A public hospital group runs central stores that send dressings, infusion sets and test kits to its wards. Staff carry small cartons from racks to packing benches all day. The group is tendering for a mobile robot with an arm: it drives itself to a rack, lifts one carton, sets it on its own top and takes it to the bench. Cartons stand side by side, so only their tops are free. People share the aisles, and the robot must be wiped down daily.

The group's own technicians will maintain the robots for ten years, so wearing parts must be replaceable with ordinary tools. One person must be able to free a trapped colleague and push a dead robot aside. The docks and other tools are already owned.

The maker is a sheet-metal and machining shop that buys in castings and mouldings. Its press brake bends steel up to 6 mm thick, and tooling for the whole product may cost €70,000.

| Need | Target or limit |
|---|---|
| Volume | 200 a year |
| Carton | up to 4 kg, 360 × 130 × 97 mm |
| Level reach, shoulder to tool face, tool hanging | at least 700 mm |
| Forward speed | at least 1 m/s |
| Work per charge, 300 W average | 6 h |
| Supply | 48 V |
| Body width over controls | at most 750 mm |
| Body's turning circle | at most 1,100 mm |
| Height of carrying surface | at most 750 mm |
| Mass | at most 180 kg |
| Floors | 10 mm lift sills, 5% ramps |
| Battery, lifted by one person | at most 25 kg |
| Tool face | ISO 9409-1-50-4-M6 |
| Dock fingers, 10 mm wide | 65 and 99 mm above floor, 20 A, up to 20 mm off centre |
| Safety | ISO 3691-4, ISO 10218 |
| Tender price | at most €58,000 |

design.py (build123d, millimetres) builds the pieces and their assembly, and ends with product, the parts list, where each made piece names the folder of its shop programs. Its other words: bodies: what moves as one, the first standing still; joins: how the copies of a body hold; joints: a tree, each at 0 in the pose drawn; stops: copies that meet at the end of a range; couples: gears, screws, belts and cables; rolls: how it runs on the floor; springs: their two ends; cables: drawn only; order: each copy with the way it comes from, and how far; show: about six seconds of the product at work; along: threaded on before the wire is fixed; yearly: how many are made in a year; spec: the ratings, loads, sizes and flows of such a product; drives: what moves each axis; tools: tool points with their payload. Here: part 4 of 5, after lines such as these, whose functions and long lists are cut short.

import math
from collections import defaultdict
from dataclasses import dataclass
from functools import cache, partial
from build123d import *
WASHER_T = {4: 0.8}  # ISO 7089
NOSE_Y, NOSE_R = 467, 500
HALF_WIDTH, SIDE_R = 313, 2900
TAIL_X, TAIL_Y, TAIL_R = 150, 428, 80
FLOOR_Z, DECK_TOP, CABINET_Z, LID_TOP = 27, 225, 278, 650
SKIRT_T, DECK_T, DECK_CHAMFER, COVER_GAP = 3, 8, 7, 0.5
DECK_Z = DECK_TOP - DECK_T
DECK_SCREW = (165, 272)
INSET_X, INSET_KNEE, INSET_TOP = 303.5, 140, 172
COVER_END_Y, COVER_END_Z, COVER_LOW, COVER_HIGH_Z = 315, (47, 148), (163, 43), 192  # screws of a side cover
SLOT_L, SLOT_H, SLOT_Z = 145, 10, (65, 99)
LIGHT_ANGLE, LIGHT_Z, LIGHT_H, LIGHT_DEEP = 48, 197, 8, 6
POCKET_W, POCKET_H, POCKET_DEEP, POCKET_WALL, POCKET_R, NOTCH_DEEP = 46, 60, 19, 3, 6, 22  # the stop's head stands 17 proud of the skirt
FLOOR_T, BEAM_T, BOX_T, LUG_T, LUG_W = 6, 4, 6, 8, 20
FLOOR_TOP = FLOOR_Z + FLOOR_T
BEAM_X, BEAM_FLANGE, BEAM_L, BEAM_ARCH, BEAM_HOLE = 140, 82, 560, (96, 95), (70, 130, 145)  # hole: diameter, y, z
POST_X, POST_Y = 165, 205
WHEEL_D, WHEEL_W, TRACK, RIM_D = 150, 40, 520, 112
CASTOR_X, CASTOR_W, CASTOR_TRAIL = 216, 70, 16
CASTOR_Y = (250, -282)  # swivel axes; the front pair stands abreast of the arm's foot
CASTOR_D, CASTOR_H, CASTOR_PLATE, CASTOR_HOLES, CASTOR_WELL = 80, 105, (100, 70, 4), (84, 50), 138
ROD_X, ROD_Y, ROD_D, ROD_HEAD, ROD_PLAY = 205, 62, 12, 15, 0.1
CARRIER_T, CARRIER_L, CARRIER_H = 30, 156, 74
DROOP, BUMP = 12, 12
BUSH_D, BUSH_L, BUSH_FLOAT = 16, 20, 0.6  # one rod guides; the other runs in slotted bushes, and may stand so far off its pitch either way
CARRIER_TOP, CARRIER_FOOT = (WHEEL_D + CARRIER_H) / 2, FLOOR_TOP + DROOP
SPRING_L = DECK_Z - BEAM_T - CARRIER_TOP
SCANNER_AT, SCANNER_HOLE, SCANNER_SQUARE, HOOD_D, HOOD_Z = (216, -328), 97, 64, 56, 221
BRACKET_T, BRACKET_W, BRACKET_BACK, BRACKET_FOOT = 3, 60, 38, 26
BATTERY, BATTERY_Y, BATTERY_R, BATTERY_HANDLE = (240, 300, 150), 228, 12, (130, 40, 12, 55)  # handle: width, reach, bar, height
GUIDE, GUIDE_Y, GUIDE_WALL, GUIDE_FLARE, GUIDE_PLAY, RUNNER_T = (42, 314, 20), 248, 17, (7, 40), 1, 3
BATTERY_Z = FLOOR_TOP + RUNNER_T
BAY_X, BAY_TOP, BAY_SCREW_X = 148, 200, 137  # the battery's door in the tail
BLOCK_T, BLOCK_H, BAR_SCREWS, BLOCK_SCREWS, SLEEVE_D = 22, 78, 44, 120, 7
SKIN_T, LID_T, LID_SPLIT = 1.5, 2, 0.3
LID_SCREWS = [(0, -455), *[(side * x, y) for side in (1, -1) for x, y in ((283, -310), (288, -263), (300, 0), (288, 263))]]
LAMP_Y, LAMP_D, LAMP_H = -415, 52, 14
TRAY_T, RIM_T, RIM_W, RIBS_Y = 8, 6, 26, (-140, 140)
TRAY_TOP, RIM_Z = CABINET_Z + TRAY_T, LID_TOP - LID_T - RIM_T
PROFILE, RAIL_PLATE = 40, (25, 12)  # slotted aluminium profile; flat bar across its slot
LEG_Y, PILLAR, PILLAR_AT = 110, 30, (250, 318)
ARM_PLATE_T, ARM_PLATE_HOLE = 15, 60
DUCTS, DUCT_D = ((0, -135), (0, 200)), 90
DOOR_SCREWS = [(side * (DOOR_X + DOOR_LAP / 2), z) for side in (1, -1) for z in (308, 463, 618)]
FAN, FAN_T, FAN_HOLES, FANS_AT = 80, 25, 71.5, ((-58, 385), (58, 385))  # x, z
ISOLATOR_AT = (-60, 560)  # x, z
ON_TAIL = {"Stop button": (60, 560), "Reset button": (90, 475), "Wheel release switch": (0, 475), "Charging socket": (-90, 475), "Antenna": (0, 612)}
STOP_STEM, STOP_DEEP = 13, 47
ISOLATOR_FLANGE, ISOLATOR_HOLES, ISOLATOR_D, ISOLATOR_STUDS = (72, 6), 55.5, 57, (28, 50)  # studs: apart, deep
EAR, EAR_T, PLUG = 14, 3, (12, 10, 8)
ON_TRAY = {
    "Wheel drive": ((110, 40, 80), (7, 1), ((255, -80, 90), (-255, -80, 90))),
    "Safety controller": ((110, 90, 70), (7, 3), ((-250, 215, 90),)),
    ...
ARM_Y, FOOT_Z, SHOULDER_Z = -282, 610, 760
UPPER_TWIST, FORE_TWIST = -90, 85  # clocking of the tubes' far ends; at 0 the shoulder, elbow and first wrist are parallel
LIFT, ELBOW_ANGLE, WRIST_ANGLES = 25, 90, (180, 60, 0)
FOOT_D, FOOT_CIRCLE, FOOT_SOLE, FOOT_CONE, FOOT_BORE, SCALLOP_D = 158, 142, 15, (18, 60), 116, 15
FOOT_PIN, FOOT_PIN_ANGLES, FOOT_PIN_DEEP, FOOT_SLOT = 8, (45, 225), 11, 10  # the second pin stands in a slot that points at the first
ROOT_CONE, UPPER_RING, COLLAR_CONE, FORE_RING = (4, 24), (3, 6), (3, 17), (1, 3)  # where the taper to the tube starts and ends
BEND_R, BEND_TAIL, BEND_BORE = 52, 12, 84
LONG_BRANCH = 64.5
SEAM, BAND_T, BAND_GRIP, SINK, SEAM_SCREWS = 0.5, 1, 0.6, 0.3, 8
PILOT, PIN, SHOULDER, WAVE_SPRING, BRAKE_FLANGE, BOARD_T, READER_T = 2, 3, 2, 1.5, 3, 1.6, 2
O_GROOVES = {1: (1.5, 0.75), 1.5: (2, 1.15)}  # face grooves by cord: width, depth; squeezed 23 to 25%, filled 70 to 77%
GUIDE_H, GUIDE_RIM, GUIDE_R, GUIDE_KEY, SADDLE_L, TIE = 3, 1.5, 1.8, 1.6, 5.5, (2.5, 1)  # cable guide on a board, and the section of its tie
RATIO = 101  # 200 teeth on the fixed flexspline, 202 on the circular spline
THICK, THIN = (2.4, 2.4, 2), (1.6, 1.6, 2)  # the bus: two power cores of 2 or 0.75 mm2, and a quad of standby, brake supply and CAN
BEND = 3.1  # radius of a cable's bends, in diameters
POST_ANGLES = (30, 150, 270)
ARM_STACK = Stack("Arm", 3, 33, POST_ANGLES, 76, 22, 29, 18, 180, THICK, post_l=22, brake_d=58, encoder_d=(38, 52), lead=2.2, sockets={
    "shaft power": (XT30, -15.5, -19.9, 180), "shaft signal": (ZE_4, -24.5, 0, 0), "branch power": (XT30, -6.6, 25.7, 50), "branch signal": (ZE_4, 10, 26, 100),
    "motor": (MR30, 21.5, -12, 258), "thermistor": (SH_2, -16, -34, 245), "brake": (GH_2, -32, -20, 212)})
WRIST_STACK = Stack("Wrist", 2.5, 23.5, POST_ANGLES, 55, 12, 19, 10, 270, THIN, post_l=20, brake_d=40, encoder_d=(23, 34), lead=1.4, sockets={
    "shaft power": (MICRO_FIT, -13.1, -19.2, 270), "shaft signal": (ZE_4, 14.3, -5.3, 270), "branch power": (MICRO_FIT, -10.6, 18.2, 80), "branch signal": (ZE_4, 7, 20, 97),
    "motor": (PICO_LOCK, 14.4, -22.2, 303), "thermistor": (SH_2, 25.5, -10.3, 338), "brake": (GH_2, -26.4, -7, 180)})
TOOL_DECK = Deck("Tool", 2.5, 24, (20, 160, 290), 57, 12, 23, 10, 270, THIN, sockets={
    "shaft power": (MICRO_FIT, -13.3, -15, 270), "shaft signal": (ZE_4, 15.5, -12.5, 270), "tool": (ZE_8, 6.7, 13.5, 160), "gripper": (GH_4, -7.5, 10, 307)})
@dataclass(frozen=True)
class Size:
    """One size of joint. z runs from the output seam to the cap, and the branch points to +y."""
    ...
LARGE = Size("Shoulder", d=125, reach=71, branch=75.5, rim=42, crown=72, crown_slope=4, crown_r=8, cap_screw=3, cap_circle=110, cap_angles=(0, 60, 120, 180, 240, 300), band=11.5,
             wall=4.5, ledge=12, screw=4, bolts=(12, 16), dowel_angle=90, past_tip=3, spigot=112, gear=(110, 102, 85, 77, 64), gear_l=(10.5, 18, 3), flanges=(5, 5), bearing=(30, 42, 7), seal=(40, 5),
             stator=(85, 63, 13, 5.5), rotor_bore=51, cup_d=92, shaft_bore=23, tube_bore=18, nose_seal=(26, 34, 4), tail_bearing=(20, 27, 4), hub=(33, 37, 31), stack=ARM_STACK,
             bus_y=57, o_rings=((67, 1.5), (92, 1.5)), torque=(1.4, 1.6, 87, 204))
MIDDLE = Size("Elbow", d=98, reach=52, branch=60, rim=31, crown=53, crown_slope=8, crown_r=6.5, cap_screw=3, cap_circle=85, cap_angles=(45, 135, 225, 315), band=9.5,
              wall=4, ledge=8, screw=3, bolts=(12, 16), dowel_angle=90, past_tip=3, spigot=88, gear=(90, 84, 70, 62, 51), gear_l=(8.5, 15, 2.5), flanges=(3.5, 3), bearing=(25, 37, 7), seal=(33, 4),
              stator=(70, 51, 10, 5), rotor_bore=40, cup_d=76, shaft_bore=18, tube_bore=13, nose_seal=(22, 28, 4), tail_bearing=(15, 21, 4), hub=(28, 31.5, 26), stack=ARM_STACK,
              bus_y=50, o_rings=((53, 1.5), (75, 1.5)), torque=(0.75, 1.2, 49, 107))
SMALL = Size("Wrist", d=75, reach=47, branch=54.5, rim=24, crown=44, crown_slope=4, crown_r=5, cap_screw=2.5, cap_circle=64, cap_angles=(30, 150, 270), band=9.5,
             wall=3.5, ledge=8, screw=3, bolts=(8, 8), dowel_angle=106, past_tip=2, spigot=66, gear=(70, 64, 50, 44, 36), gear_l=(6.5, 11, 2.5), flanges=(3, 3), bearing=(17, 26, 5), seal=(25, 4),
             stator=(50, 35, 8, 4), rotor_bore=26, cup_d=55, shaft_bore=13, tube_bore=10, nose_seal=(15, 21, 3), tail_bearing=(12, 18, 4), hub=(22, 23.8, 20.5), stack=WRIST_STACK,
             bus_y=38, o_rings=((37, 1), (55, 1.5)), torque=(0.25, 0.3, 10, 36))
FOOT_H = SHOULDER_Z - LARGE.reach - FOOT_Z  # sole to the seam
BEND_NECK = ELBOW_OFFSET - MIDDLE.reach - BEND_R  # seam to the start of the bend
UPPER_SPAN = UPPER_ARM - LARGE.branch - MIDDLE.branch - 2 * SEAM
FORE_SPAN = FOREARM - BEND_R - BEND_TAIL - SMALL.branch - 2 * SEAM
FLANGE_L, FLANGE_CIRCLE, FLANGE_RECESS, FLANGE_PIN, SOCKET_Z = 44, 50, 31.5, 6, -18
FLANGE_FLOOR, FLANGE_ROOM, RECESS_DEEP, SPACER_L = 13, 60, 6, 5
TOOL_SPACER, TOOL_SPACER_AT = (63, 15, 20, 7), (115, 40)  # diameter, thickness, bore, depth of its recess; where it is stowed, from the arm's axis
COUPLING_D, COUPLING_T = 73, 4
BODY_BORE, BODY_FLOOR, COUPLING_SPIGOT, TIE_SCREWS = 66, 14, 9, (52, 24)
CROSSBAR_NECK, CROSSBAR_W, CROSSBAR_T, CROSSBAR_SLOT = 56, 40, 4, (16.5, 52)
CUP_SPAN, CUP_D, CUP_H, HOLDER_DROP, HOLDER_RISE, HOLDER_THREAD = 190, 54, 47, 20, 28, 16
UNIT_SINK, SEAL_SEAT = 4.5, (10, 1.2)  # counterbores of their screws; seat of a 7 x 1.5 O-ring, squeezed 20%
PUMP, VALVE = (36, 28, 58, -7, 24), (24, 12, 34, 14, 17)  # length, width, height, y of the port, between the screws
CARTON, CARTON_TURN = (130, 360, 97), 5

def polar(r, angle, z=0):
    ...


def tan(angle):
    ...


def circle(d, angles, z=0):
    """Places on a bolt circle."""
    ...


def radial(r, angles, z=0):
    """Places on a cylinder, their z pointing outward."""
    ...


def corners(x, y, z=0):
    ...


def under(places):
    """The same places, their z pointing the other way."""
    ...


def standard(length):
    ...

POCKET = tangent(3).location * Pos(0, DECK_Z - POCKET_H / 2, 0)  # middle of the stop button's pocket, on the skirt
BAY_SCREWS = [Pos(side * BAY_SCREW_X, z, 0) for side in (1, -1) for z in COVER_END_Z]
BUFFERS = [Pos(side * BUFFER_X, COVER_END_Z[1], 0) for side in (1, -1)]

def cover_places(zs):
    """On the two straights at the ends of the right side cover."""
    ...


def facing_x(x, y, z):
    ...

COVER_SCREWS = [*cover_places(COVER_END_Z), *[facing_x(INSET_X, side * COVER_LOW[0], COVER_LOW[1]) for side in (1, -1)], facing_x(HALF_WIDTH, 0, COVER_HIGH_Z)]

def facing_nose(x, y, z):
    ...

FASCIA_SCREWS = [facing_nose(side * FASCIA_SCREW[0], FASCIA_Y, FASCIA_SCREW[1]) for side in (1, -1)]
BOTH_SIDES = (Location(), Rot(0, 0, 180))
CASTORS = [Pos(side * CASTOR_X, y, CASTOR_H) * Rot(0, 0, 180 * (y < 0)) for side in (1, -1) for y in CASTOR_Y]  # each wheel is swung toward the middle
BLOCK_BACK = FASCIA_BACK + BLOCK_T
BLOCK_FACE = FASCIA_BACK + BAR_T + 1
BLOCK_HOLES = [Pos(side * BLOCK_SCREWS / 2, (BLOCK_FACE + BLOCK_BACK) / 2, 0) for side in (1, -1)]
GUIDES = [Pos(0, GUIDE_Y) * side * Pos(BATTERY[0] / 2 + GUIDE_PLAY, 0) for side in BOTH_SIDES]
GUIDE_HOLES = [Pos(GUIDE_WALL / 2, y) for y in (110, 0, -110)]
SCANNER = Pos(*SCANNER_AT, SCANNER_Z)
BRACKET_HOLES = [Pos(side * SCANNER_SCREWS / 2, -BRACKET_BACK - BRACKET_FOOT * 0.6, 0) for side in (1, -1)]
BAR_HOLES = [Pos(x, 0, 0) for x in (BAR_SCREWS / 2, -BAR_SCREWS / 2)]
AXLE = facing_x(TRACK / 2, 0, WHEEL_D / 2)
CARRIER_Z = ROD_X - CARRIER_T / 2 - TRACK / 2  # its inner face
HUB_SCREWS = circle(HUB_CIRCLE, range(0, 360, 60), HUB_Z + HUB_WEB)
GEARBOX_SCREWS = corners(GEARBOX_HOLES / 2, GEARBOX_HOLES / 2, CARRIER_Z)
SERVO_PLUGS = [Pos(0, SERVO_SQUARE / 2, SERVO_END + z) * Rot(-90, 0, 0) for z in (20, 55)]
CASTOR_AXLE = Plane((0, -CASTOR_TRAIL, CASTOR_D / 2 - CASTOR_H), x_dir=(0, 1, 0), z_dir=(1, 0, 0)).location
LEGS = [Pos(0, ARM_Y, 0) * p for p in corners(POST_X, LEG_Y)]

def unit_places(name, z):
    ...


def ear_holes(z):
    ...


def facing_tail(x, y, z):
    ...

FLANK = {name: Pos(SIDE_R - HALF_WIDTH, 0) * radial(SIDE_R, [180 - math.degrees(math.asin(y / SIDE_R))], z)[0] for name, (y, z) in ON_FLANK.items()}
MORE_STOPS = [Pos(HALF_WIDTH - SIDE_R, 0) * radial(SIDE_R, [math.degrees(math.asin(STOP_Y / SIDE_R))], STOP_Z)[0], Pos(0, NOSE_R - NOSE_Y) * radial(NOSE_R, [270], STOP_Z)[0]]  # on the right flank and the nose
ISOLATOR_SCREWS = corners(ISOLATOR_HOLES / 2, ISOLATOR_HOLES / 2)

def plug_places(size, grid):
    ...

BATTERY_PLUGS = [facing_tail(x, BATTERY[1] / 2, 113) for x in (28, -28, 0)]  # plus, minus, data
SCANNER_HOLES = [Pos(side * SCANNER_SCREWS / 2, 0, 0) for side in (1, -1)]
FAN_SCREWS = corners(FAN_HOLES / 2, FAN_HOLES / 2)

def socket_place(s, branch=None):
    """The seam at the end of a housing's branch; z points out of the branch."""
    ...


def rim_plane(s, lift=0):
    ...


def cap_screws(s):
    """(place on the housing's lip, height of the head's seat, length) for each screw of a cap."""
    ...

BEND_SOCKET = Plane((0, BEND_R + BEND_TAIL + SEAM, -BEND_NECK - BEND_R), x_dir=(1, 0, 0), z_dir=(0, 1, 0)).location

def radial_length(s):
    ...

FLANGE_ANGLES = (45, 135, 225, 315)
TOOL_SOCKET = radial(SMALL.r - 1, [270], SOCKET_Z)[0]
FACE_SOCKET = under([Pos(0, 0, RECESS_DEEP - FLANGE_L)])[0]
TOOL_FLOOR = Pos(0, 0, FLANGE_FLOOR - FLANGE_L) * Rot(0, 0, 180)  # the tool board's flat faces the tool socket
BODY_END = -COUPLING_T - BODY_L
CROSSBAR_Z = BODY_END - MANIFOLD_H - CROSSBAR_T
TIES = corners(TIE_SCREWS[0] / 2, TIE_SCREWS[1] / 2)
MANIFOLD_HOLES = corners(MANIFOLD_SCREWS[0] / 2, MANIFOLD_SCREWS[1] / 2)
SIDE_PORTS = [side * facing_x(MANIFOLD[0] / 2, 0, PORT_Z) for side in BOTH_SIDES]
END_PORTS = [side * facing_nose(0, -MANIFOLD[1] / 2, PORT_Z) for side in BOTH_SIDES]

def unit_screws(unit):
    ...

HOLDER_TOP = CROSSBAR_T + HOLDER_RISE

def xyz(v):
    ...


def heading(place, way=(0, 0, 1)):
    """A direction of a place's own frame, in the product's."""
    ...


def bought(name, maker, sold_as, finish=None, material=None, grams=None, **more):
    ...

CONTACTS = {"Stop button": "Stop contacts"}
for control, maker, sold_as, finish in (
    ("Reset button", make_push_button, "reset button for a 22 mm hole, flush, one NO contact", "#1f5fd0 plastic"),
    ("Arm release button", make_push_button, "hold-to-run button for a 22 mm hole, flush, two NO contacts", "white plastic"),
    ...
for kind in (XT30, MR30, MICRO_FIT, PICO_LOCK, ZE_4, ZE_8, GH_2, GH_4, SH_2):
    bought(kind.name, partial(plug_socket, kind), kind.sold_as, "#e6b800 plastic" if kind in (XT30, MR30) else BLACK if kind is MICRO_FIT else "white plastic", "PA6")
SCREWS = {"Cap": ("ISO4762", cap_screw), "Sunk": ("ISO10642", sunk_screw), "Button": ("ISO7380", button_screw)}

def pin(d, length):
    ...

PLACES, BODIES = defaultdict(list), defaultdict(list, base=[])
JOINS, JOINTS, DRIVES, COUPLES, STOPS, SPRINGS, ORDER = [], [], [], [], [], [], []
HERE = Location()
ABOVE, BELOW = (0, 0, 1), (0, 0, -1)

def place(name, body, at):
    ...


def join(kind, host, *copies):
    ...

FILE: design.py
class Bench:
    """The steps that build the robot, or a group that is built aside; places and ways are given in its frame."""

    def __init__(self, name=None, body="base", frame=HERE):
        self.name, self.body, self.frame, self.steps = name, body, frame, [] if name else ORDER

    def step(self, copies, way=ABOVE, travel=200, at=HERE):
        self.steps.append({"put": copies, "from": heading(self.frame * at, way), "travel": travel})

    def put(self, name, *places, way=ABOVE, travel=200, body=None):
        """Each copy comes along `way` of its own place; those that come the same way share a step."""
        copies, ways = [], defaultdict(list)
        for at in places or [HERE]:
            copies.append(place(name, body or self.body, self.frame * at))
            ways[tuple(heading(self.frame * at, way))].append(copies[-1])
        self.steps += [{"put": alike, "from": list(side), "travel": travel} for side, alike in ways.items()]
        return copies if len(copies) > 1 else copies[0]

    def unit(self, *parts, way=ABOVE, travel=200, at=HERE):
        """The parts (name, body, place) of one bought unit, in one step."""
        copies = [place(name, body, self.frame * at * inside) for name, body, inside in parts]
        self.step(copies, way, travel, at)
        return copies

    def screw(self, kind, m, length, places, body=None):
        """Each screw that has no lock nut goes in with threadlocker, which is not drawn."""
        norm, maker = SCREWS[kind]
        name = bought(f"{kind} screw M{m}x{length}", partial(maker, m, length), f"{norm} M{m}x{length}")
        return self.put(name, *places, travel=length + 2, body=body)

    def mount(self, group, way=ABOVE, travel=200, at=HERE):
        ORDER.append({"group": group.name, "steps": group.steps})
        self.step([f"@{group.name}"], way, travel, at)

    def lead_in(self, copies, *moves, at=HERE):
        """A way in of several straight moves, given from the place outward."""
        frame = self.frame * at
        self.steps.append({"put": copies, "path": [xyz((frame * Pos(*move)).position - frame.position) for move in moves]})

    def stretch(self, name, at):
        """A rubber ring is stretched over its seat or folded into its hole; "opened" stands for both."""
        self.steps.append({"put": [place(name, self.body, self.frame * at)], "in_place": "opened"})


def hinge(name, on, at, way=ABOVE, moves=None, **more):
    JOINTS.append({"name": name, "type": "hinge", "on": on, "moves": moves or name, "at": xyz(at), "axis": heading(at, way), **more})


def lifted(z, places):
    return [Pos(0, 0, z) * p for p in places]


def panel_unit(bench, name, at, thickness):
    bench.put(name, at, travel=60)
    bench.put("Panel nut", at * Pos(0, 0, -thickness), way=BELOW, travel=45)
    if name in CONTACTS:
        bench.put(CONTACTS[name], at, way=BELOW, travel=30)


ROBOT = Bench()
WHEELS = []


def build_chassis():
    floor = ROBOT.put("Floor plate", Pos(0, 0, FLOOR_Z))
    behind, clamp = Pos(0, 0, -SKIRT_T - LUG_T), ROBOT.put("Battery clamp")
    join("weld", floor, clamp)
    for side, hand in zip(BOTH_SIDES, (1, -1)):
        beam = ROBOT.put("Side beam", side, way=(1, 0, 0))
        boxes = ROBOT.put("Castor box", *[side * Pos(CASTOR_X, hand * y, CASTOR_H) for y in CASTOR_Y], way=(1, 0, 0))
        uprights = ROBOT.put("Cover upright", *[side * p * behind for p in cover_places([0])], way=(0, 1, 0))
        lugs = ROBOT.put("Cover lug", *[side * facing_x(INSET_X, y, 0) * behind for y in (COVER_LOW[0], -COVER_LOW[0])], way=(0, 1, 0))
        join("weld", floor, beam, *boxes, *uprights, *lugs)
        join("weld", beam, clamp, *boxes)
    join("weld", floor, *ROBOT.put("Cover upright", *[facing_tail(side * BAY_SCREW_X, TAIL_Y, 0) * behind for side in (1, -1)], way=(0, 1, 0)))
    for at in [side * facing_x(BEAM_X, y, BEAM_HOLE[2]) for side in BOTH_SIDES for y in (BEAM_HOLE[1], -BEAM_HOLE[1])]:
        ROBOT.stretch("Beam grommet", at)
    for k, at in enumerate(CASTORS, 1):
        fork, wheel = f"castor {k}", f"castor wheel {k}"
        parts = ROBOT.unit(("Castor plate", "base", HERE), ("Castor fork", fork, HERE), ("Castor wheel", wheel, CASTOR_AXLE), ("Castor wheel", wheel, CASTOR_AXLE * Rot(0, 180, 0)), way=BELOW, at=at)
        ROBOT.screw("Cap", 6, 10, under([at * p for p in corners(CASTOR_HOLES[0] / 2, CASTOR_HOLES[1] / 2, -CASTOR_PLATE[2])]))
        hinge(fork, "base", at)
        hinge(wheel, fork, at * CASTOR_AXLE)
        WHEELS.append([wheel, *parts[2:]])


def build_wheel(hand, side):
    carrier, wheel = f"{hand} carrier", f"{hand} wheel"
    rods = [Pos(ROD_X, y, 0) for y in (ROD_Y, -ROD_Y)]
    rim = Bench(f"{hand} rim", wheel, side * AXLE)
    hub = rim.put("Wheel hub")
    tyre = rim.put("Tyre")
    join("overmould", hub, tyre)

    module = Bench(f"{hand} wheel module", carrier, side)
    block = module.put("Wheel carrier", AXLE * Pos(0, 0, CARRIER_Z))
    upper, lower = [[module.put(name, at, way=way) for name, at in zip(("Guide bush", "Slotted bush"), lifted(z, rods))] for z, way in ((CARRIER_TOP - BUSH_L, ABOVE), (CARRIER_FOOT, BELOW))]
    join("press", block, *upper, *lower)
    motor, _, flange = module.unit(("Wheel motor", carrier, HERE), ("Wheel gearbox", carrier, HERE), ("Wheel flange", wheel, HERE), way=BELOW, at=AXLE)
    module.screw("Cap", 5, 35, [AXLE * p for p in lifted(CARRIER_T - 5, GEARBOX_SCREWS)])
    module.mount(rim, at=AXLE)
    module.screw("Cap", 5, 16, [AXLE * p for p in HUB_SCREWS], wheel)

    ROBOT.mount(module, (1, 0, 0), 300, side)
    springs = [place("Wheel spring", "base", side * p) for p in lifted(CARRIER_TOP, rods)]
    for spring, rod in zip(springs, rods):
        ROBOT.lead_in([spring], (0, rod.position.Y, 0), (200, 0, 0), at=side)
    guides = ROBOT.put("Guide rod", *[side * p for p in lifted(FLOOR_TOP, rods)])
    ROBOT.screw("Sunk", 6, 16, under([side * p for p in lifted(FLOOR_Z, rods)]))

    JOINTS.append({"name": f"{hand} suspension", "type": "slide", "on": "base", "moves": carrier, "at": xyz(side * Pos(ROD_X, 0, WHEEL_D / 2)), "axis": [0, 0, 1], "range": [-DROOP, BUMP]})
    STOPS.append({"joint": f"{hand} suspension", "at": -DROOP, "between": [block, "Floor plate-1"]})
    STOPS.append({"joint": f"{hand} suspension", "at": BUMP, "between": [upper[0], guides[0]]})
    for spring, rod in zip(springs, rods):
        SPRINGS.append({"copy": spring, "from": [carrier, xyz(side * rod * Pos(0, 0, CARRIER_TOP))], "to": ["base", xyz(side * rod * Pos(0, 0, CARRIER_TOP + SPRING_L))]})
    hinge(wheel, carrier, Pos(xyz(side * AXLE)), (1, 0, 0))
    DRIVES.append({"joint": wheel, "by": [motor, flange], "rated": 24, "peak": 48, "speed": 900, "brake": True})
    WHEELS.append([wheel, tyre])


def build_battery():
    """Last of all, and first out: through its door in the tail."""
    ROBOT.put("Battery", Pos(0, BATTERY_Y, BATTERY_Z), way=(0, 1, 0), travel=400)
    door = Bench("battery door", frame=facing_tail(0, TAIL_Y, 0))
    door.put("Battery door")
    door.put("Battery buffer", *lifted(-SKIRT_T, BUFFERS), way=BELOW)
    door.screw("Button", 6, 10, BUFFERS)
    ROBOT.mount(door, (0, 1, 0))
    ROBOT.screw("Sunk", 4, 10, [door.frame * p for p in BAY_SCREWS])


def build_base_electrics():
    ROBOT.put("Battery guide", *lifted(FLOOR_TOP, GUIDES))
    ROBOT.screw("Cap", 5, 20, [guide * p for guide in lifted(FLOOR_TOP + GUIDE[2] - 6, GUIDES) for p in GUIDE_HOLES])
    for end, side in zip(("front", "rear"), BOTH_SIDES):
        scanner = Bench(f"{end} scanner", frame=side * SCANNER)
        scanner.put("Scanner bracket")
        scanner.unit(*[(f"Scanner {part}", "base", HERE) for part in ("body", "hood", "plug")])
        scanner.screw("Cap", 4, 10, under(lifted(-BRACKET_T, SCANNER_HOLES)))
        ROBOT.mount(scanner, (0, -1, 0), at=side)
        ROBOT.screw("Cap", 5, 8, [side * Pos(*SCANNER_AT, FLOOR_TOP + BRACKET_T) * p for p in BRACKET_HOLES])
    contacts = Bench("charging contacts")
    contacts.put("Charging block")
    contacts.put("Charging bar", *[facing_nose(0, BLOCK_FACE, z) for z in SLOT_Z])
    terminals = [facing_tail(0, BLOCK_BACK, z) * p for z in SLOT_Z for p in BAR_HOLES]
    contacts.put("Contact sleeve", *[p * Pos(0, 0, BLOCK_FACE - BLOCK_BACK) for p in terminals])
    contacts.put("Washer M4", *terminals)
    contacts.screw("Cap", 4, 20, [p * Pos(0, 0, WASHER_T[4]) for p in terminals])
    ROBOT.mount(contacts)
    ROBOT.screw("Sunk", 5, 20, under(lifted(FLOOR_Z, BLOCK_HOLES)))


POCKET_STOP = POCKET * Pos(0, 0, -SKIRT_T - POCKET_DEEP)


def build_shell():
    shell = Bench("shell")
    deck = shell.put("Deck")
    skirt = shell.put("Skirt", way=BELOW)
    tabs = shell.put("Deck tab", *[side * facing_x(HALF_WIDTH - SKIRT_T - LUG_T, 0, 0) for side in BOTH_SIDES], way=BELOW)
    pocket = shell.put("Stop pocket", POCKET * Pos(0, 0, -SKIRT_T), way=BELOW)
    join("weld", deck, skirt, *tabs, pocket)
    join("weld", skirt, pocket)
    diffuser = shell.put("Diffuser", Pos(0, 0, LIGHT_Z), way=(0, 1, 0))
    join("glue", skirt, diffuser)  # centred on shims and bedded all round in clear MS polymer, which lets the acrylic grow
    join("glue", diffuser, shell.put("LED strip", Pos(0, 0, LIGHT_Z), way=(0, 1, 0)))
    panel_unit(shell, "Stop button", POCKET_STOP, POCKET_WALL)
    ROBOT.mount(shell, travel=260)
    ROBOT.screw("Sunk", 4, 12, corners(*DECK_SCREW, DECK_TOP))
    ROBOT.put("Fascia", way=(0, -1, 0))
    ROBOT.screw("Sunk", 3, 12, [p * Pos(0, 0, -0.3) for p in FASCIA_SCREWS])


def build_cabinet():
    frame = Bench("cabinet frame")
    frame.put("Tray", Pos(0, 0, CABINET_Z))
    frame.put("Rail", *[Pos(x, 0, TRAY_TOP + PROFILE / 2) for x in (POST_X, -POST_X)])
    frame.put("Leg", *lifted(TRAY_TOP + PROFILE, LEGS))
    frame.screw("Sunk", 8, 70, under(lifted(CABINET_Z, LEGS)))
    frame.put("Pillar", *corners(*PILLAR_AT, TRAY_TOP))
    frame.screw("Sunk", 6, 20, under(corners(*PILLAR_AT, CABINET_Z)))
    for duct in DUCTS:
        frame.stretch("Duct grommet", Pos(*duct, CABINET_Z))
    for name in ON_TRAY:
        frame.put(name, *unit_places(name, TRAY_TOP), travel=250)
    frame.screw("Cap", 5, 10, ear_holes(TRAY_TOP + EAR_T))
    ROBOT.put("Post", *corners(POST_X, POST_Y, DECK_Z))
    ROBOT.mount(frame)
    ROBOT.put("Rail plate", *corners(POST_X, POST_Y, TRAY_TOP + PROFILE))
    ROBOT.screw("Cap", 8, 140, corners(POST_X, POST_Y, TRAY_TOP + PROFILE + RAIL_PLATE[1]))
    for side in BOTH_SIDES:
        nuts = [place("Lock nut M8", "base", side * p) for p in under(corners(POST_X, POST_Y, DECK_Z - BEAM_T)[:2])]
        ROBOT.lead_in(nuts, (0, 0, -45), (220, 0, 0), at=side)
    ROBOT.put("Side cover", *BOTH_SIDES, way=(1, 0, 0))
    ROBOT.screw("Sunk", 4, 10, [side * p for side in BOTH_SIDES for p in COVER_SCREWS])

    plate = ROBOT.put("Arm plate", Pos(0, ARM_Y, FOOT_Z))
    ROBOT.screw("Cap", 8, 35, lifted(FOOT_Z, LEGS))
    ROBOT.stretch("Arm plate grommet", Pos(0, ARM_Y, FOOT_Z - ARM_PLATE_T))
    join("press", plate, *ROBOT.put(pin(FOOT_PIN, 24), *[Pos(0, ARM_Y) * p for p in circle(FOOT_CIRCLE, FOOT_PIN_ANGLES, FOOT_Z - ARM_PLATE_T)]))
    stowed, t = Bench("tool spacer", frame=Pos(0, ARM_Y, FOOT_Z) * Pos(*TOOL_SPACER_AT)), TOOL_SPACER[1]
    join("press", stowed.put("Tool spacer"), stowed.put(pin(FLANGE_PIN, 14), *circle(FLANGE_CIRCLE, [90], t - 7)))
    ROBOT.mount(stowed)
    ROBOT.screw("Cap", 6, 30, [stowed.frame * p for p in circle(FLANGE_CIRCLE, FLANGE_ANGLES, t)])

    hood = Bench("hood")
    skin = hood.put("Cabinet skin")
    join("press", skin, *hood.put("Clinch nut", *under([facing_tail(x, TAIL_Y - SKIN_T, z) for x, z in DOOR_SCREWS])))
    join("weld", skin, hood.put("Cabinet rim", Pos(0, 0, RIM_Z)))
    ROBOT.mount(hood, travel=400)
    ROBOT.screw("Sunk", 6, 20, corners(*PILLAR_AT, RIM_Z + RIM_T))
    for name, at in [*FLANK.items(), *[("Stop button", at) for at in MORE_STOPS]]:
        panel_unit(ROBOT, name, at, SKIN_T + 0.2 * (at is MORE_STOPS[1]))  # the nose is bowed, so its nut bears on two edges

    door, outside = Bench("tail panel"), TAIL_Y + SKIN_T
    switch = facing_tail(ISOLATOR_AT[0], outside, ISOLATOR_AT[1])
    join("press", door.put("Tail panel", facing_tail(0, TAIL_Y, 0)), *door.put("Clinch nut", *under([switch * p for p in lifted(-SKIN_T, ISOLATOR_SCREWS)])))
    for k, (x, z) in enumerate(FANS_AT, 1):
        at = facing_tail(x, TAIL_Y, z)
        door.unit(("Fan frame", "base", HERE), ("Fan rotor", f"fan {k}", HERE), way=BELOW, at=at)
        door.screw("Button", 4, 35, [at * p for p in lifted(SKIN_T, FAN_SCREWS)])
        door.put("Lock nut M4", *under([at * p for p in lifted(-FAN_T, FAN_SCREWS)]), travel=20)
        hinge(f"fan {k}", "base", at)
    for name, (x, z) in ON_TAIL.items():
        panel_unit(door, name, facing_tail(x, outside, z), SKIN_T)
    door.put("Isolator", switch, travel=60)
    door.screw("Button", 4, 10, [switch * p for p in lifted(ISOLATOR_FLANGE[1], ISOLATOR_SCREWS)])
    ROBOT.mount(door, (0, 1, 0))
    ROBOT.screw("Button", 4, 6, [facing_tail(x, outside, z) for x, z in DOOR_SCREWS])


def build_lids():
    front = Bench("front lid")
    front.put("Front lid", Pos(0, 0, LID_TOP - LID_T))
    panel_unit(front, "Status lamp", Pos(0, LAMP_Y, LID_TOP), LID_T)
    ORDER.append({"group": front.name, "steps": front.steps})
    ROBOT.lead_in([f"@{front.name}"], (0, 0, 18), (0, -250, 0))
    ROBOT.put("Rear lid", Pos(0, 0, LID_TOP - LID_T), way=(0, 1, 0), travel=750)
    ROBOT.screw("Button", 4, 8, [Pos(x, y, LID_TOP) for x, y in LID_SCREWS])


@dataclass(frozen=True)
class Joint:
    """A joint of the arm where it stands: the frames and the links of its housing and of its output."""

    name: str
    size: Size
    housing: Location
    output: Location
    housing_link: str
    output_link: str
    housing_moves: bool = False
    branch: float = None
    travel: tuple = (-360, 360)

    socket = property(lambda j: j.housing * socket_place(j.size, j.branch))


FOOT = Pos(0, ARM_Y, FOOT_Z + FOOT_H)
J1 = Joint("base", LARGE, FOOT, FOOT, "shoulder", "base", True)
J2 = Joint("shoulder", LARGE, J1.socket * Rot(0, 0, 90 + LIFT), J1.socket, "upper arm", "shoulder", True)
UPPER_END = J2.socket * Pos(0, 0, UPPER_SPAN) * Rot(0, 0, UPPER_TWIST) * Rot(0, 180, 0)
H3 = UPPER_END * socket_place(MIDDLE).inverse()
J3 = Joint("elbow", MIDDLE, H3, H3 * Rot(0, 0, 180 + ELBOW_ANGLE), "upper arm", "forearm", travel=(-160 - ELBOW_ANGLE, 160 - ELBOW_ANGLE))

COLLAR = J3.output * BEND_SOCKET
FORE_END = COLLAR * Pos(0, 0, FORE_SPAN) * Rot(0, 0, FORE_TWIST) * Rot(180, 0, 0)
H4 = FORE_END * socket_place(SMALL).inverse()
J4 = Joint("wrist 1", SMALL, H4, H4 * Rot(0, 0, WRIST_ANGLES[0]), "forearm", "first wrist")
H5 = J4.output * socket_place(SMALL, LONG_BRANCH).inverse()
J5 = Joint("wrist 2", SMALL, H5, H5 * Rot(0, 0, WRIST_ANGLES[1]), "first wrist", "second wrist", branch=LONG_BRANCH)
H6 = J5.output * socket_place(SMALL).inverse()
J6 = Joint("wrist 3", SMALL, H6, H6 * Rot(0, 0, WRIST_ANGLES[2]), "second wrist", "hand")
ARM = (J1, J2, J3, J4, J5, J6)
HAND = J6.output * Pos(0, 0, -FLANGE_L)


def socket_on(k, use):
    """On top of a board, whose underside is z = 0."""
    _, x, y, way = k.sockets[use]
    return Pos(x, y, BOARD_T) * Rot(0, 0, way - 90)


def fit_board(bench, name, k, stack):
    """A board with its sockets, and the cable guide of a stack."""
    board = bench.put(name)
    join("solder", board, *[bench.put(kind.name, socket_on(k, use)) for use, (kind, *_) in k.sockets.items()])
    guide = bench.put(f"{stack.name} cable guide", Pos(0, 0, BOARD_T))
    join("glue", board, guide)
    tie = place(f"{stack.name} cable tie", bench.body, bench.frame * Pos(0, 0, BOARD_T) * Rot(0, 0, k.saddle))
    join("tie", guide, tie)
    return board, {"put": [tie], "in_place": "tied"}


def build_joint(j):
    """A joint as it is built and tried aside: motor from the front, reducer over it, then brake, encoders and board from the back, where they unscrew again."""
    s, k, fixed, rotor = j.size, j.size.stack, j.housing_link, f"{j.name} rotor"
    part = lambda name: f"{s.name} {name}"
    bearing = lambda z: ((part("bearing inner ring"), rotor, Pos(0, 0, z)), (part("bearing outer ring"), fixed, Pos(0, 0, z)))

    spindle = Bench(f"{j.name} spindle", rotor, j.housing)
    shaft = spindle.put(part("rotor shaft"))
    magnets = spindle.put(part("rotor"))
    front = spindle.unit(*bearing(s.front_z), way=BELOW)
    join("glue", shaft, magnets)

    shield = Bench(f"{j.name} front plate", fixed, j.housing)
    join("press", shield.put(part("front plate")), shield.put(part("shaft seal"), Pos(0, 0, s.plate_z - s.seal[1]), way=BELOW))
    shield.put(part("front O-ring"), Pos(0, 0, s.plate_z + O_GROOVES[s.o_rings[1][1]][1] / 2), way=BELOW)
    shield.put(part("wave spring"), Pos(0, 0, s.front_z - WAVE_SPRING))

    carrier = Bench(f"{j.name} hub", rotor, j.housing)
    hub = carrier.put(part("rotor hub"))
    _, tail = carrier.unit((part("tail bearing inner ring"), j.output_link, HERE), (part("tail bearing outer ring"), rotor, HERE), at=Pos(0, 0, s.tail_z))
    join("press", hub, tail)

    motor = Bench(f"{j.name} motor", fixed, j.housing)
    cup = motor.put(part("motor cup"))
    stator = motor.put(part("stator"), way=BELOW)
    join("glue", cup, stator)
    rear = motor.unit(*bearing(s.rear_z))
    motor.mount(spindle, BELOW)
    motor.mount(carrier)
    motor.mount(shield, BELOW)
    join("press", shaft, front[0], rear[0], hub)

    output = Bench(f"{j.name} output", j.output_link, j.output)
    flange = output.put(part("output flange"))
    join("press", flange, output.put(part("nose seal"), *under([Pos(0, 0, s.spline_z)]), way=BELOW))
    join("glue", flange, output.put(part("cable tube")))
    output.put(part("output O-ring"), Pos(0, 0, s.spline_z - O_GROOVES[s.o_rings[0][1]][1] / 2))
    join("press", flange, output.put(pin(PIN, 8), *circle(s.gear[3], [s.dowel_angle], s.spline_z - 4)), clocking_pin(output, s))

    electrics = Bench(f"{j.name} board", fixed, j.housing * Pos(0, 0, s.board_z))
    board, tying = fit_board(electrics, "Elbow driver board" if s is MIDDLE else f"{k.name} driver board", k, k)
    join("solder", board, electrics.put(f"{k.name} encoder reader", way=BELOW))

    joint, inward, brake = Bench(f"{j.name} joint", fixed, j.housing), j.housing.inverse() * j.output, "Base brake" if j is J1 else part("brake")
    case = joint.put("Long wrist housing" if j.branch else part("housing"))
    join("press", case, joint.put(pin(PIN, 2 * math.ceil((s.seat_z - s.hat_z + 3.5) / 2)), *circle(s.gear[1], [270], s.hat_z + 0.3), way=BELOW))
    joint.mount(motor, BELOW)
    _, flexspline, spline, generator = joint.unit((part("output bearing"), fixed, HERE), (part("flexspline"), fixed, HERE), (part("circular spline"), j.output_link, inward), (part("wave generator"), rotor, HERE), way=BELOW)
    join("press", shaft, generator)
    joint.screw("Cap", s.screw, standard(s.seat_z - s.ring_z + 1.8 * s.screw), under(circle(s.gear[1], s.gear_angles, s.ring_z)))
    joint.mount(output, BELOW)
    joint.screw("Cap", s.screw, 4 * s.screw, [inward * p for p in under(circle(s.gear[3], s.output_angles, s.spigot_end + s.screw + 0.3))], j.output_link)
    joint.unit((brake, fixed, HERE), (f"{brake} disc", rotor, HERE))
    joint.put(f"{k.name} standoff", *circle(2 * k.post_r, POST_ANGLES, s.disc_z))
    joint.put(part("motor encoder"), body=rotor)
    joint.put(part("output encoder"), body=j.output_link)
    joint.mount(electrics)
    joint.screw("Cap", k.screw, 6, circle(2 * k.post_r, POST_ANGLES, s.board_z + BOARD_T))
    joint.steps.append(tying)  # the lead goes down the shaft, one plug after the other

    parent, child = (j.output_link, fixed) if j.housing_moves else (fixed, j.output_link)
    hinge(j.name, parent, j.housing, moves=child, range=list(j.travel))
    hinge(rotor, fixed, j.housing)
    COUPLES.append({"follows": rotor, "drive": j.name, "ratio": -RATIO if j.housing_moves else RATIO, "between": [generator, flexspline if j.housing_moves else spline], "unit": True})
    DRIVES.append({"joint": j.name, "by": [stator, magnets], "rated": s.torque[2], "peak": s.torque[3], "speed": 180, "brake": True})
    return joint


def clocking_pin(bench, s, at=HERE):
    return bench.put(pin(PIN, 8), at * radial(s.spigot / 2 - 5.5, [270], s.screw_z)[0], travel=20)


def close_seam(s, at, body, band=None):
    """The radial screws of a socket, and the band over them."""
    seam = Bench(None, body, at)
    seam.screw("Sunk", s.screw, radial_length(s), radial(s.r - BAND_T - SINK, s.angles, s.screw_z))
    seam.stretch(band or f"{s.name} band", HERE)


def build_tube(link, near, far):
    """A tube with its two ends, bonded in a jig that clocks them by their pins; each is given as (piece, size, place, taper)."""
    tube = Bench(f"{link} tube", link)
    pipe = tube.put(f"{link.capitalize()} tube", near[2] * Pos(0, 0, near[3][1]))
    for name, s, at, _ in (near, far):
        end = tube.put(name, at, way=BELOW)
        join("glue", pipe, end)
        join("press", end, clocking_pin(tube, s, at))
    ROBOT.mount(tube, at=near[2], travel=40)
    close_seam(near[1], near[2], link)


TOOL_BOARD = TOOL_FLOOR * Pos(0, 0, SPACER_L)


def build_tool_flange():
    """Built and tested aside; the last lead of the bus is plugged to its board as it goes on."""
    k, flange = TOOL_DECK, Bench("tool flange", "hand", J6.output)
    flange.put("Tool flange")
    for name, at in (("Tool socket", TOOL_SOCKET), ("Gripper socket", FACE_SOCKET)):
        flange.put(name, at, way=BELOW, travel=20)
        flange.put("Socket nut", at, travel=20)
    flange.put("Board spacer", *[TOOL_FLOOR * p for p in k.posts])
    electrics = Bench("tool board", "hand", J6.output * TOOL_BOARD)
    _, tying = fit_board(electrics, "Tool board", k, WRIST_STACK)
    flange.mount(electrics)
    flange.screw("Cap", k.screw, 12, [TOOL_BOARD * p for p in lifted(BOARD_T, k.posts)])
    flange.steps.append(tying)
    return flange


def build_arm():
    ROBOT.put("Foot", FOOT)
    ROBOT.screw("Cap", 8, 30, [FOOT * p for p in circle(FOOT_CIRCLE, range(0, 360, 90), FOOT_SOLE - FOOT_H)])
    for j, band in ((J1, "Foot band"), (J2, None)):
        ROBOT.mount(build_joint(j), at=j.output, travel=40)
        close_seam(j.size, j.output, j.output_link, band)
    build_tube("upper arm", ("Upper arm root", LARGE, J2.socket, ROOT_CONE), ("Upper arm ring", MIDDLE, UPPER_END, UPPER_RING))
    for j in (J3, J4, J5, J6):
        ROBOT.mount(build_joint(j), BELOW, 40, j.socket)
        close_seam(j.size, j.socket, j.housing_link)
        if j is J3:
            ROBOT.put("Elbow bend", j.output, way=BELOW, travel=40, body="forearm")
            close_seam(MIDDLE, j.output, "forearm")
            build_tube("forearm", ("Forearm collar", MIDDLE, COLLAR, COLLAR_CONE), ("Forearm ring", SMALL, FORE_END, FORE_RING))
    ROBOT.mount(build_tool_flange(), BELOW, 40, J6.output)
    close_seam(SMALL, J6.output, "hand", "Tool band")
    for j in ARM:  # the caps go on when the bus is plugged in
        s, back = j.size, Bench(None, j.housing_link, j.housing)
        back.put(f"{s.name} gasket", rim_plane(s).location, travel=40)
        back.put(f"{s.name} cap", travel=60)
        for lip, seat, length in cap_screws(s):
            back.screw("Cap", s.cap_screw, length, [Pos(lip.X, lip.Y, seat)])


CUPS = [side * Pos(0, CUP_SPAN / 2, CROSSBAR_Z) for side in BOTH_SIDES]
LIPS = HAND * Pos(0, 0, CROSSBAR_Z - HOLDER_DROP - CUP_H)


def build_gripper():
    hand = Bench(None, "hand", HAND)
    ROBOT.put("Tool plug", J6.output * FACE_SOCKET, travel=40, body="hand")  # its sleeve stands free of the flange's face, and is tightened now
    adapter = Bench("coupling", "hand", HAND)
    join("press", adapter.put("Coupling"), adapter.put(pin(FLANGE_PIN, 14), *circle(FLANGE_CIRCLE, [90], -7)))
    hand.mount(adapter, BELOW)
    hand.screw("Cap", 6, 16, under(circle(FLANGE_CIRCLE, FLANGE_ANGLES, 6.5 - COUPLING_T - COUPLING_SPIGOT)))

    tool = Bench("gripper", "hand", HAND)  # built and leak-tested aside; it comes off by its four ties and the plug on the pump
    tool.put("Gripper body")
    for name, unit in (("Vacuum pump", PUMP), ("Release valve", VALVE)):
        tool.put("Port seal", Pos(0, unit[3], BODY_END + BODY_FLOOR + SEAL_SEAT[1] / 2))
        tool.put(name, Pos(0, 0, BODY_END + BODY_FLOOR))
        tool.screw("Cap", 3, 16, under(lifted(BODY_END + UNIT_SINK, unit_screws(unit))))

    ports = Bench("manifold", "hand", HAND)
    manifold = ports.put("Manifold")
    ports.put("Port seal", *[Pos(0, unit[3], BODY_END - SEAL_SEAT[1] / 2) for unit in (PUMP, VALVE)])
    outlets = ports.put("Hose elbow", *SIDE_PORTS)
    join("press", manifold, *ports.put("Port plug", *END_PORTS))
    tool.mount(ports, BELOW)
    bar = tool.put("Crossbar", Pos(0, 0, CROSSBAR_Z), way=BELOW)
    tool.screw("Cap", 4, 25, under(lifted(CROSSBAR_Z, MANIFOLD_HOLES)))
    join("glue", bar, *tool.put("Guard", *lifted(CROSSBAR_T / 2, CUPS), way=(0, 1, 0), travel=80))
    tool.put("Cup holder", *CUPS, way=BELOW, travel=50)
    tool.put("Holder nut", *lifted(CROSSBAR_T, CUPS), travel=40)
    inlets = tool.put("Hose elbow", *lifted(HOLDER_TOP, CUPS), travel=20)
    for side, *elbows in zip(BOTH_SIDES, outlets, inlets):
        hose = place("Hose", "hand", HAND * side)
        tool.steps.append({"put": [hose], "in_place": "threaded"})  # bent by hand and pushed into both elbows
        join("press", hose, *elbows)  # gripped all round by the elbows' collets and seals
    tool.put("Suction cup", *lifted(-HOLDER_DROP, CUPS), way=BELOW, travel=20)

    hand.mount(tool, BELOW)
    hand.screw("Cap", 4, 90, under(lifted(BODY_END + UNIT_SINK, TIES)))
    Bench(None, "hand", LIPS).put("Carton", Rot(0, 0, CARTON_TURN), way=BELOW)


build_chassis()
build_wheel("right", BOTH_SIDES[0])
build_wheel("left", BOTH_SIDES[1])
build_base_electrics()
build_shell()
build_cabinet()
build_arm()
build_gripper()
build_lids()
build_battery()


# ---------------------------------------------------------------- cables
# The 8 mm cables are single 16 mm2 cores, and the charging cables are single poles too. Most of the others hold all cores of their run, both poles among them, and are drawn as one
# In the arm the two power cores and the quad lie loose, so that they take a joint's full twist. Ties in the base and the slack behind panels are not drawn

CABLES = []
LOW_RUN, SIDE_RUN, TOP_RUN, FRONT_RUN, HIGH_RUN = 185, 145, 201, 420, 510  # heights at which the harness runs
LANE_R = 28  # the cables lie side by side on this circle in the front duct


def cable(d, finish, *way):
    """Straight runs between (body, point) pairs, with a round bend at each corner."""
    points = [Vector(xyz(p)) for _, p in way]
    runs = [b - a for a, b in zip(points, points[1:])]
    halves = [0] + [tan(a.get_angle(b) / 2) for a, b in zip(runs, runs[1:])] + [0]
    room = [run.length / (a + b + 1e-9) for run, a, b in zip(runs, halves, halves[1:])]
    through = [(way[0][0], points[0], runs[0])]
    for i in range(1, len(runs)):
        a, b, r = runs[i - 1].normalized(), runs[i].normalized(), min(BEND * d, room[i - 1], room[i])
        start, end = points[i] - a * r * halves[i], points[i] + b * r * halves[i]
        middle = points[i] + (b - a) / 2 * r * halves[i] / (1 + a.dot((a + b).normalized()))
        through += [(way[i][0], *pair) for pair in ((start, a), (middle, a + b), (end, b)) if (pair[0] - through[-1][1]).length > 0.5]
    through = [t for t in through if (t[1] - points[-1]).length > 0.5] + [(way[-1][0], points[-1], runs[-1])]
    CABLES.append({"d": d, "finish": finish, "through": [[body, xyz(p), xyz(along.normalized())] for body, p, along in through]})


def on(body, frame, *points):
    return [(body, (frame * Pos(*p)).position) for p in points]


def plug(name, k, copy=0):
    """The top of a unit's k-th plug."""
    size, grid, _ = ON_TRAY[name]
    return (PLACES[name][copy] * plug_places(size, grid)[k] * Pos(0, 0, PLUG[2])).position


def at_height(p, z):
    return Vector(p.X, p.Y, z)


def wire(d, finish, *points):
    cable(d, finish, *[("base", p) for p in points])


def arch_over(d, finish, a, b, z):
    wire(d, finish, a, at_height(a, z), at_height(b, z), b)


def up_the_duct(d, finish, way, lane, high, z, body="base"):
    """From a way in the base that starts on `body`, through its own lane of the front duct, to a plug in the cabinet."""
    duct = Vector(DUCTS[0]) + polar(LANE_R, lane)
    rest = at_height(duct, Vector(way[-1]).Z), at_height(duct, z), at_height(high, z), high
    cable(d, finish, *[(body, p) for p in way], *[("base", p) for p in rest])


def from_panel(d, finish, at, deep, end, run=None):
    """From the back of a panel unit, level, to a plug."""
    start = (at * Pos(0, 0, -deep)).position
    wire(d, finish, start, (at * Pos(0, 0, -deep - (run or 5 * d))).position, at_height(end, start.Z), end)


RED_LEAD, BLACK_LEAD, DATA_LEAD, SAFE_LEAD = "red plastic", "black rubber", "grey plastic", "yellow plastic"
rail, safety, computer, controller = (partial(plug, name) for name in ("Terminal rail", "Safety controller", "Navigation computer", "Arm controller"))


def wire_power():
    terminals = [(PLACES["Battery"][0] * p * Pos(0, 0, PLUG[2])).position for p in BATTERY_PLUGS]
    for d, finish, start, end, z in zip((8, 8, 4), (RED_LEAD, BLACK_LEAD, DATA_LEAD), terminals, (plug("Main fuse", 0), rail(3), computer(9)), (400, 410, 430)):
        out, duct = start + (0, 26, 0), Vector(start.X, DUCTS[1][1])
        wire(d, finish, start, out, at_height(out, TOP_RUN), at_height(duct, TOP_RUN), at_height(duct, z), at_height(end, z), end)
    for side, end in ((-1, plug("Main fuse", 1)), (1, rail(0))):
        from_panel(8, RED_LEAD, PLACES["Isolator"][0] * Pos(side * ISOLATOR_STUDS[0] / 2, 0), ISOLATOR_STUDS[1], end, 23)
    arch_over(8, RED_LEAD, rail(10), plug("Contactor", 1, 0), 400)
    arch_over(8, RED_LEAD, plug("Contactor", 3, 0), plug("Contactor", 0, 1), 400)
    arch_over(8, RED_LEAD, plug("Contactor", 1, 1), rail(12), 400)
    arch_over(3, RED_LEAD, plug("Contactor", 3, 0), plug("Precharge relay", 0), 380)
    arch_over(3, RED_LEAD, plug("Precharge relay", 2), rail(2), 430)
    arch_over(7, RED_LEAD, rail(4), controller(6), HIGH_RUN - 30)
    arch_over(5, BLACK_LEAD, rail(5), controller(5), HIGH_RUN - 15)
    for k, (converter, terminal) in enumerate(((RED_LEAD, 13), (BLACK_LEAD, 16))):
        arch_over(5, converter, rail(terminal), plug("Converter", k), HIGH_RUN - 45)
    arch_over(4, BLACK_LEAD, rail(9), computer(11), 410)
    arch_over(4, BLACK_LEAD, rail(1), safety(6), 440)
    for (x, z), terminal in zip(FANS_AT, (14, 15)):
        arch_over(4, BLACK_LEAD, Vector(x, TAIL_Y - FAN_T / 2, z + FAN / 2), rail(terminal), z + FAN / 2 + 18)
    for z, side, finish, lane, end in zip(SLOT_Z, (1, -1), (BLACK_LEAD, RED_LEAD), (300, 240), (rail(6), plug("Contactor", 0, 2))):
        start = Vector(side * BAR_SCREWS / 2, BLOCK_BACK + WASHER_T[4] + 4, z)
        up_the_duct(6, finish, [start, start + (0, 70, 0)], lane, end, HIGH_RUN + 10)
    arch_over(7, RED_LEAD, plug("Contactor", 1, 2), plug("Charge fuse", 0), 400)
    arch_over(7, RED_LEAD, plug("Charge fuse", 2), plug("Main fuse", 2), 385)
    arch_over(4, SAFE_LEAD, computer(10), plug("Contactor", 2, 2), 390)
    arch_over(3, SAFE_LEAD, plug("Contactor", 3, 2), safety(16), 450)
    for d, finish, aside, end, run in ((6, RED_LEAD, (-5, 0), plug("Charge fuse", 1), 30), (6, BLACK_LEAD, (5, 0), rail(11), 22), (3, SAFE_LEAD, (0, 6), safety(15), 40)):
        from_panel(d, finish, PLACES["Charging socket"][0] * Pos(*aside), STOP_STEM, end, run)
    arch_over(3, RED_LEAD, rail(19), plug("Brake relay", 0), 456)
    arch_over(3, RED_LEAD, plug("Brake relay", 2), controller(7), HIGH_RUN - 48)
    arch_over(4, SAFE_LEAD, safety(17), plug("Brake relay", 1), 405)


def wire_wheels():
    release = PLACES["Wheel release switch"][0]
    from_panel(4, SAFE_LEAD, release, STOP_DEEP, safety(14), 20)
    for k, (hand, side) in enumerate(zip(("right", "left"), BOTH_SIDES)):
        drive, mirrored = partial(plug, "Wheel drive", copy=k), lambda lane: 180 - lane if k else lane
        for d, finish, pole, socket, lane in ((6, "orange plastic", 0, SERVO_PLUGS[1], 0), (4, "green plastic", 1, SERVO_PLUGS[0], 30)):
            start = (side * AXLE * socket * Pos(0, 0, 12)).position
            up_the_duct(d, finish, [start, at_height(start, LOW_RUN)], mirrored(lane), drive(pole), FRONT_RUN, f"{hand} carrier")
        arch_over(6, RED_LEAD, drive(5), rail(7 + k), HIGH_RUN - 68 + 7 * k)
        arch_over(3, BLACK_LEAD, drive(6), rail(17 + k), HIGH_RUN - 54 + 4 * k)
        arch_over(4, DATA_LEAD, drive(4), computer(k), HIGH_RUN - 25)
        arch_over(5, SAFE_LEAD, drive(3), safety(k), HIGH_RUN - 10)
        from_panel(3, BLACK_LEAD, release * Pos(0, 12 - 24 * k), STOP_DEEP, drive(2), 60)


def wire_signals():
    for k, end in enumerate((plug("Contactor", 2, 0), plug("Contactor", 2, 1), plug("Precharge relay", 1))):
        arch_over(4, SAFE_LEAD, safety(5 - k), end, 415 + 6 * k)
    arch_over(5, SAFE_LEAD, safety(2), controller(4), HIGH_RUN - 20)
    arch_over(4, DATA_LEAD, safety(12), computer(8), HIGH_RUN - 55)
    arch_over(4, DATA_LEAD, plug("Radio", 0), computer(6), HIGH_RUN - 5)
    arch_over(4, DATA_LEAD, controller(2), computer(7), HIGH_RUN - 40)
    arch_over(3, BLACK_LEAD, Vector(0, LAMP_Y, LID_TOP - STOP_STEM), controller(1), HIGH_RUN + 20)
    strip = Vector(0, LIGHT_DEEP + 2 - NOSE_Y, LIGHT_Z + LIGHT_H / 2)
    up_the_duct(3, BLACK_LEAD, [strip], 270, computer(2), HIGH_RUN + 2)

    for k, (sign, side) in enumerate(zip((1, -1), BOTH_SIDES)):  # outside the side beams, to the holes in their webs
        for finish, aside, lane, end in ((SAFE_LEAD, 1, (330, 120)[k], safety(7 + k)), (DATA_LEAD, -1, (60, 210)[k], computer(3 + k))):
            start, z = (side * SCANNER * Rot(0, 0, 45) * Pos(SCANNER_SQUARE / 2 + 7, 10 * aside, 4)).position, SIDE_RUN + 4 * aside
            way = [start, at_height(start, z), Vector(sign * POST_X, -sign * (POST_Y + 10), z), Vector(sign * POST_X, -BEAM_HOLE[1], z)]
            up_the_duct(4, finish, way, lane, end, HIGH_RUN + 25 + 5 * aside)
    low = [(POCKET_STOP * Pos(0, 0, -STOP_DEEP - run)).position for run in (0, 20)]
    up_the_duct(4, SAFE_LEAD, [*low, Vector(POST_X, POST_Y + 40, SIDE_RUN + 14), Vector(POST_X, 10 - BEAM_HOLE[1], SIDE_RUN + 14)], 90, safety(9), HIGH_RUN + 15)
    left, right, nose, tail = PLACES["Stop button"][1:]
    start, bend = [(right * Pos(-8, 0, -STOP_DEEP - run)).position for run in (0, 30)]
    wire(4, SAFE_LEAD, start, bend, Vector(bend.X, -100, bend.Z), at_height(safety(20), bend.Z), safety(20))  # round the leg under the arm's plate
    for at, end in ((left, safety(10)), (nose * Pos(8, -10), safety(19)), (tail, safety(11))):  # the nose's passes beside the lamp's cable
        from_panel(4, SAFE_LEAD, at, STOP_DEEP, end, 30)
    from_panel(3, SAFE_LEAD, PLACES["Reset button"][0], STOP_DEEP, safety(13), 125)
    from_panel(3, SAFE_LEAD, PLACES["Arm release button"][0], STOP_DEEP, safety(18), 20)
    from_panel(3, DATA_LEAD, PLACES["Joint selector"][0], STOP_DEEP, controller(3), 8)
    from_panel(3, BLACK_LEAD, PLACES["Antenna"][0], STOP_STEM, plug("Radio", 1), 60)


def pole(k, end, n):
    """Where the bus's n-th cable (plus, return, quad) leaves its plug at one end of a board, and the way it points."""
    use = f"{end} {'signal' if n == 2 else 'power'}"
    kind = k.sockets[use][0]
    return (socket_on(k, use) * Pos((n - 0.5) * kind.pitch, 0, kind.level)).position, polar(1, k.sockets[use][3])


def over_the_saddle(k, n, d):
    """From its plug, round a service loop and under the tie, to the corner over the board's middle hole."""
    along, across = polar(1, k.saddle), polar(1, k.saddle + 90)
    (start, way), sides = pole(k, "shaft", n), [pole(k, "shaft", i)[0].dot(across) for i in range(3)]
    side = math.copysign(1, sides[0])
    inner = n == 2 or abs(sides[n]) < abs(sides[1 - n])
    lane = across * side * k.lane * (-1 if n == 2 else inner) + Vector(0, 0, BOARD_T + GUIDE_H + d / 2 + 0.05)
    end = k.board_hole / 2 + SADDLE_L
    if way.dot(along) < 0:
        return [start, start + way * 2, lane + along * (end + 2), lane]
    far = max(start.dot(along), end - 1) + BEND * d + (d + 0.1) * (not inner)
    return [start, start + way * (far - start.dot(along)), lane + along * far, lane]


def down_the_shaft(j, n, d):
    """From a board's socket to the corner over the hollow shaft, which leads to the output."""
    way = over_the_saddle(j.size.stack, n, d)
    return on(j.housing_link, j.housing * Pos(0, 0, j.size.board_z), *way)


def out_of_the_branch(j, n, d):
    """From a board's other socket, in a bow clear of its flat edge, into the branch."""
    s, k = j.size, j.size.stack
    start, way = pole(k, "branch", n)
    corner = start + way * max(BEND * d, (k.board_flat + 1.9 * d + 0.6 - start.Y) / way.Y)
    lane = (-1, 0, 1)[n] * k.lane
    return on(j.housing_link, j.housing * Pos(0, 0, s.board_z), start, corner, at_height(corner, -7), (lane, s.bus_y, s.reach - s.board_z))


def wire_bus(n, finish):
    """One of the bus's three cables, from the controller to the tool board."""
    thick, thin, aside = THICK[n], THIN[n], Vector((n - 1) * ARM_STACK.lane, 0)
    source, tool = controller(0) + aside, J6.output * TOOL_BOARD
    up = down_the_shaft(J1, n, thick)[::-1]
    cable(thick, finish, *on("base", HERE, source, at_height(source, HIGH_RUN + 40), at_height(up[0][1], HIGH_RUN + 40)), *up)
    cable(thick, finish, *out_of_the_branch(J1, n, thick), *down_the_shaft(J2, n, thick)[::-1])
    cable(thick, finish, *out_of_the_branch(J2, n, thick), *out_of_the_branch(J3, n, thick)[::-1])
    cable(thin, finish, *down_the_shaft(J3, n, thin), *on("forearm", J3.output, aside + (0, 0, -BEND_NECK - BEND_R)), *out_of_the_branch(J4, n, thin)[::-1])
    for near, far in ((J4, J5), (J5, J6)):
        cable(thin, finish, *down_the_shaft(near, n, thin), *out_of_the_branch(far, n, thin)[::-1])
    cable(thin, finish, *down_the_shaft(J6, n, thin), *on("hand", tool, *over_the_saddle(TOOL_DECK, n, thin)[::-1]))
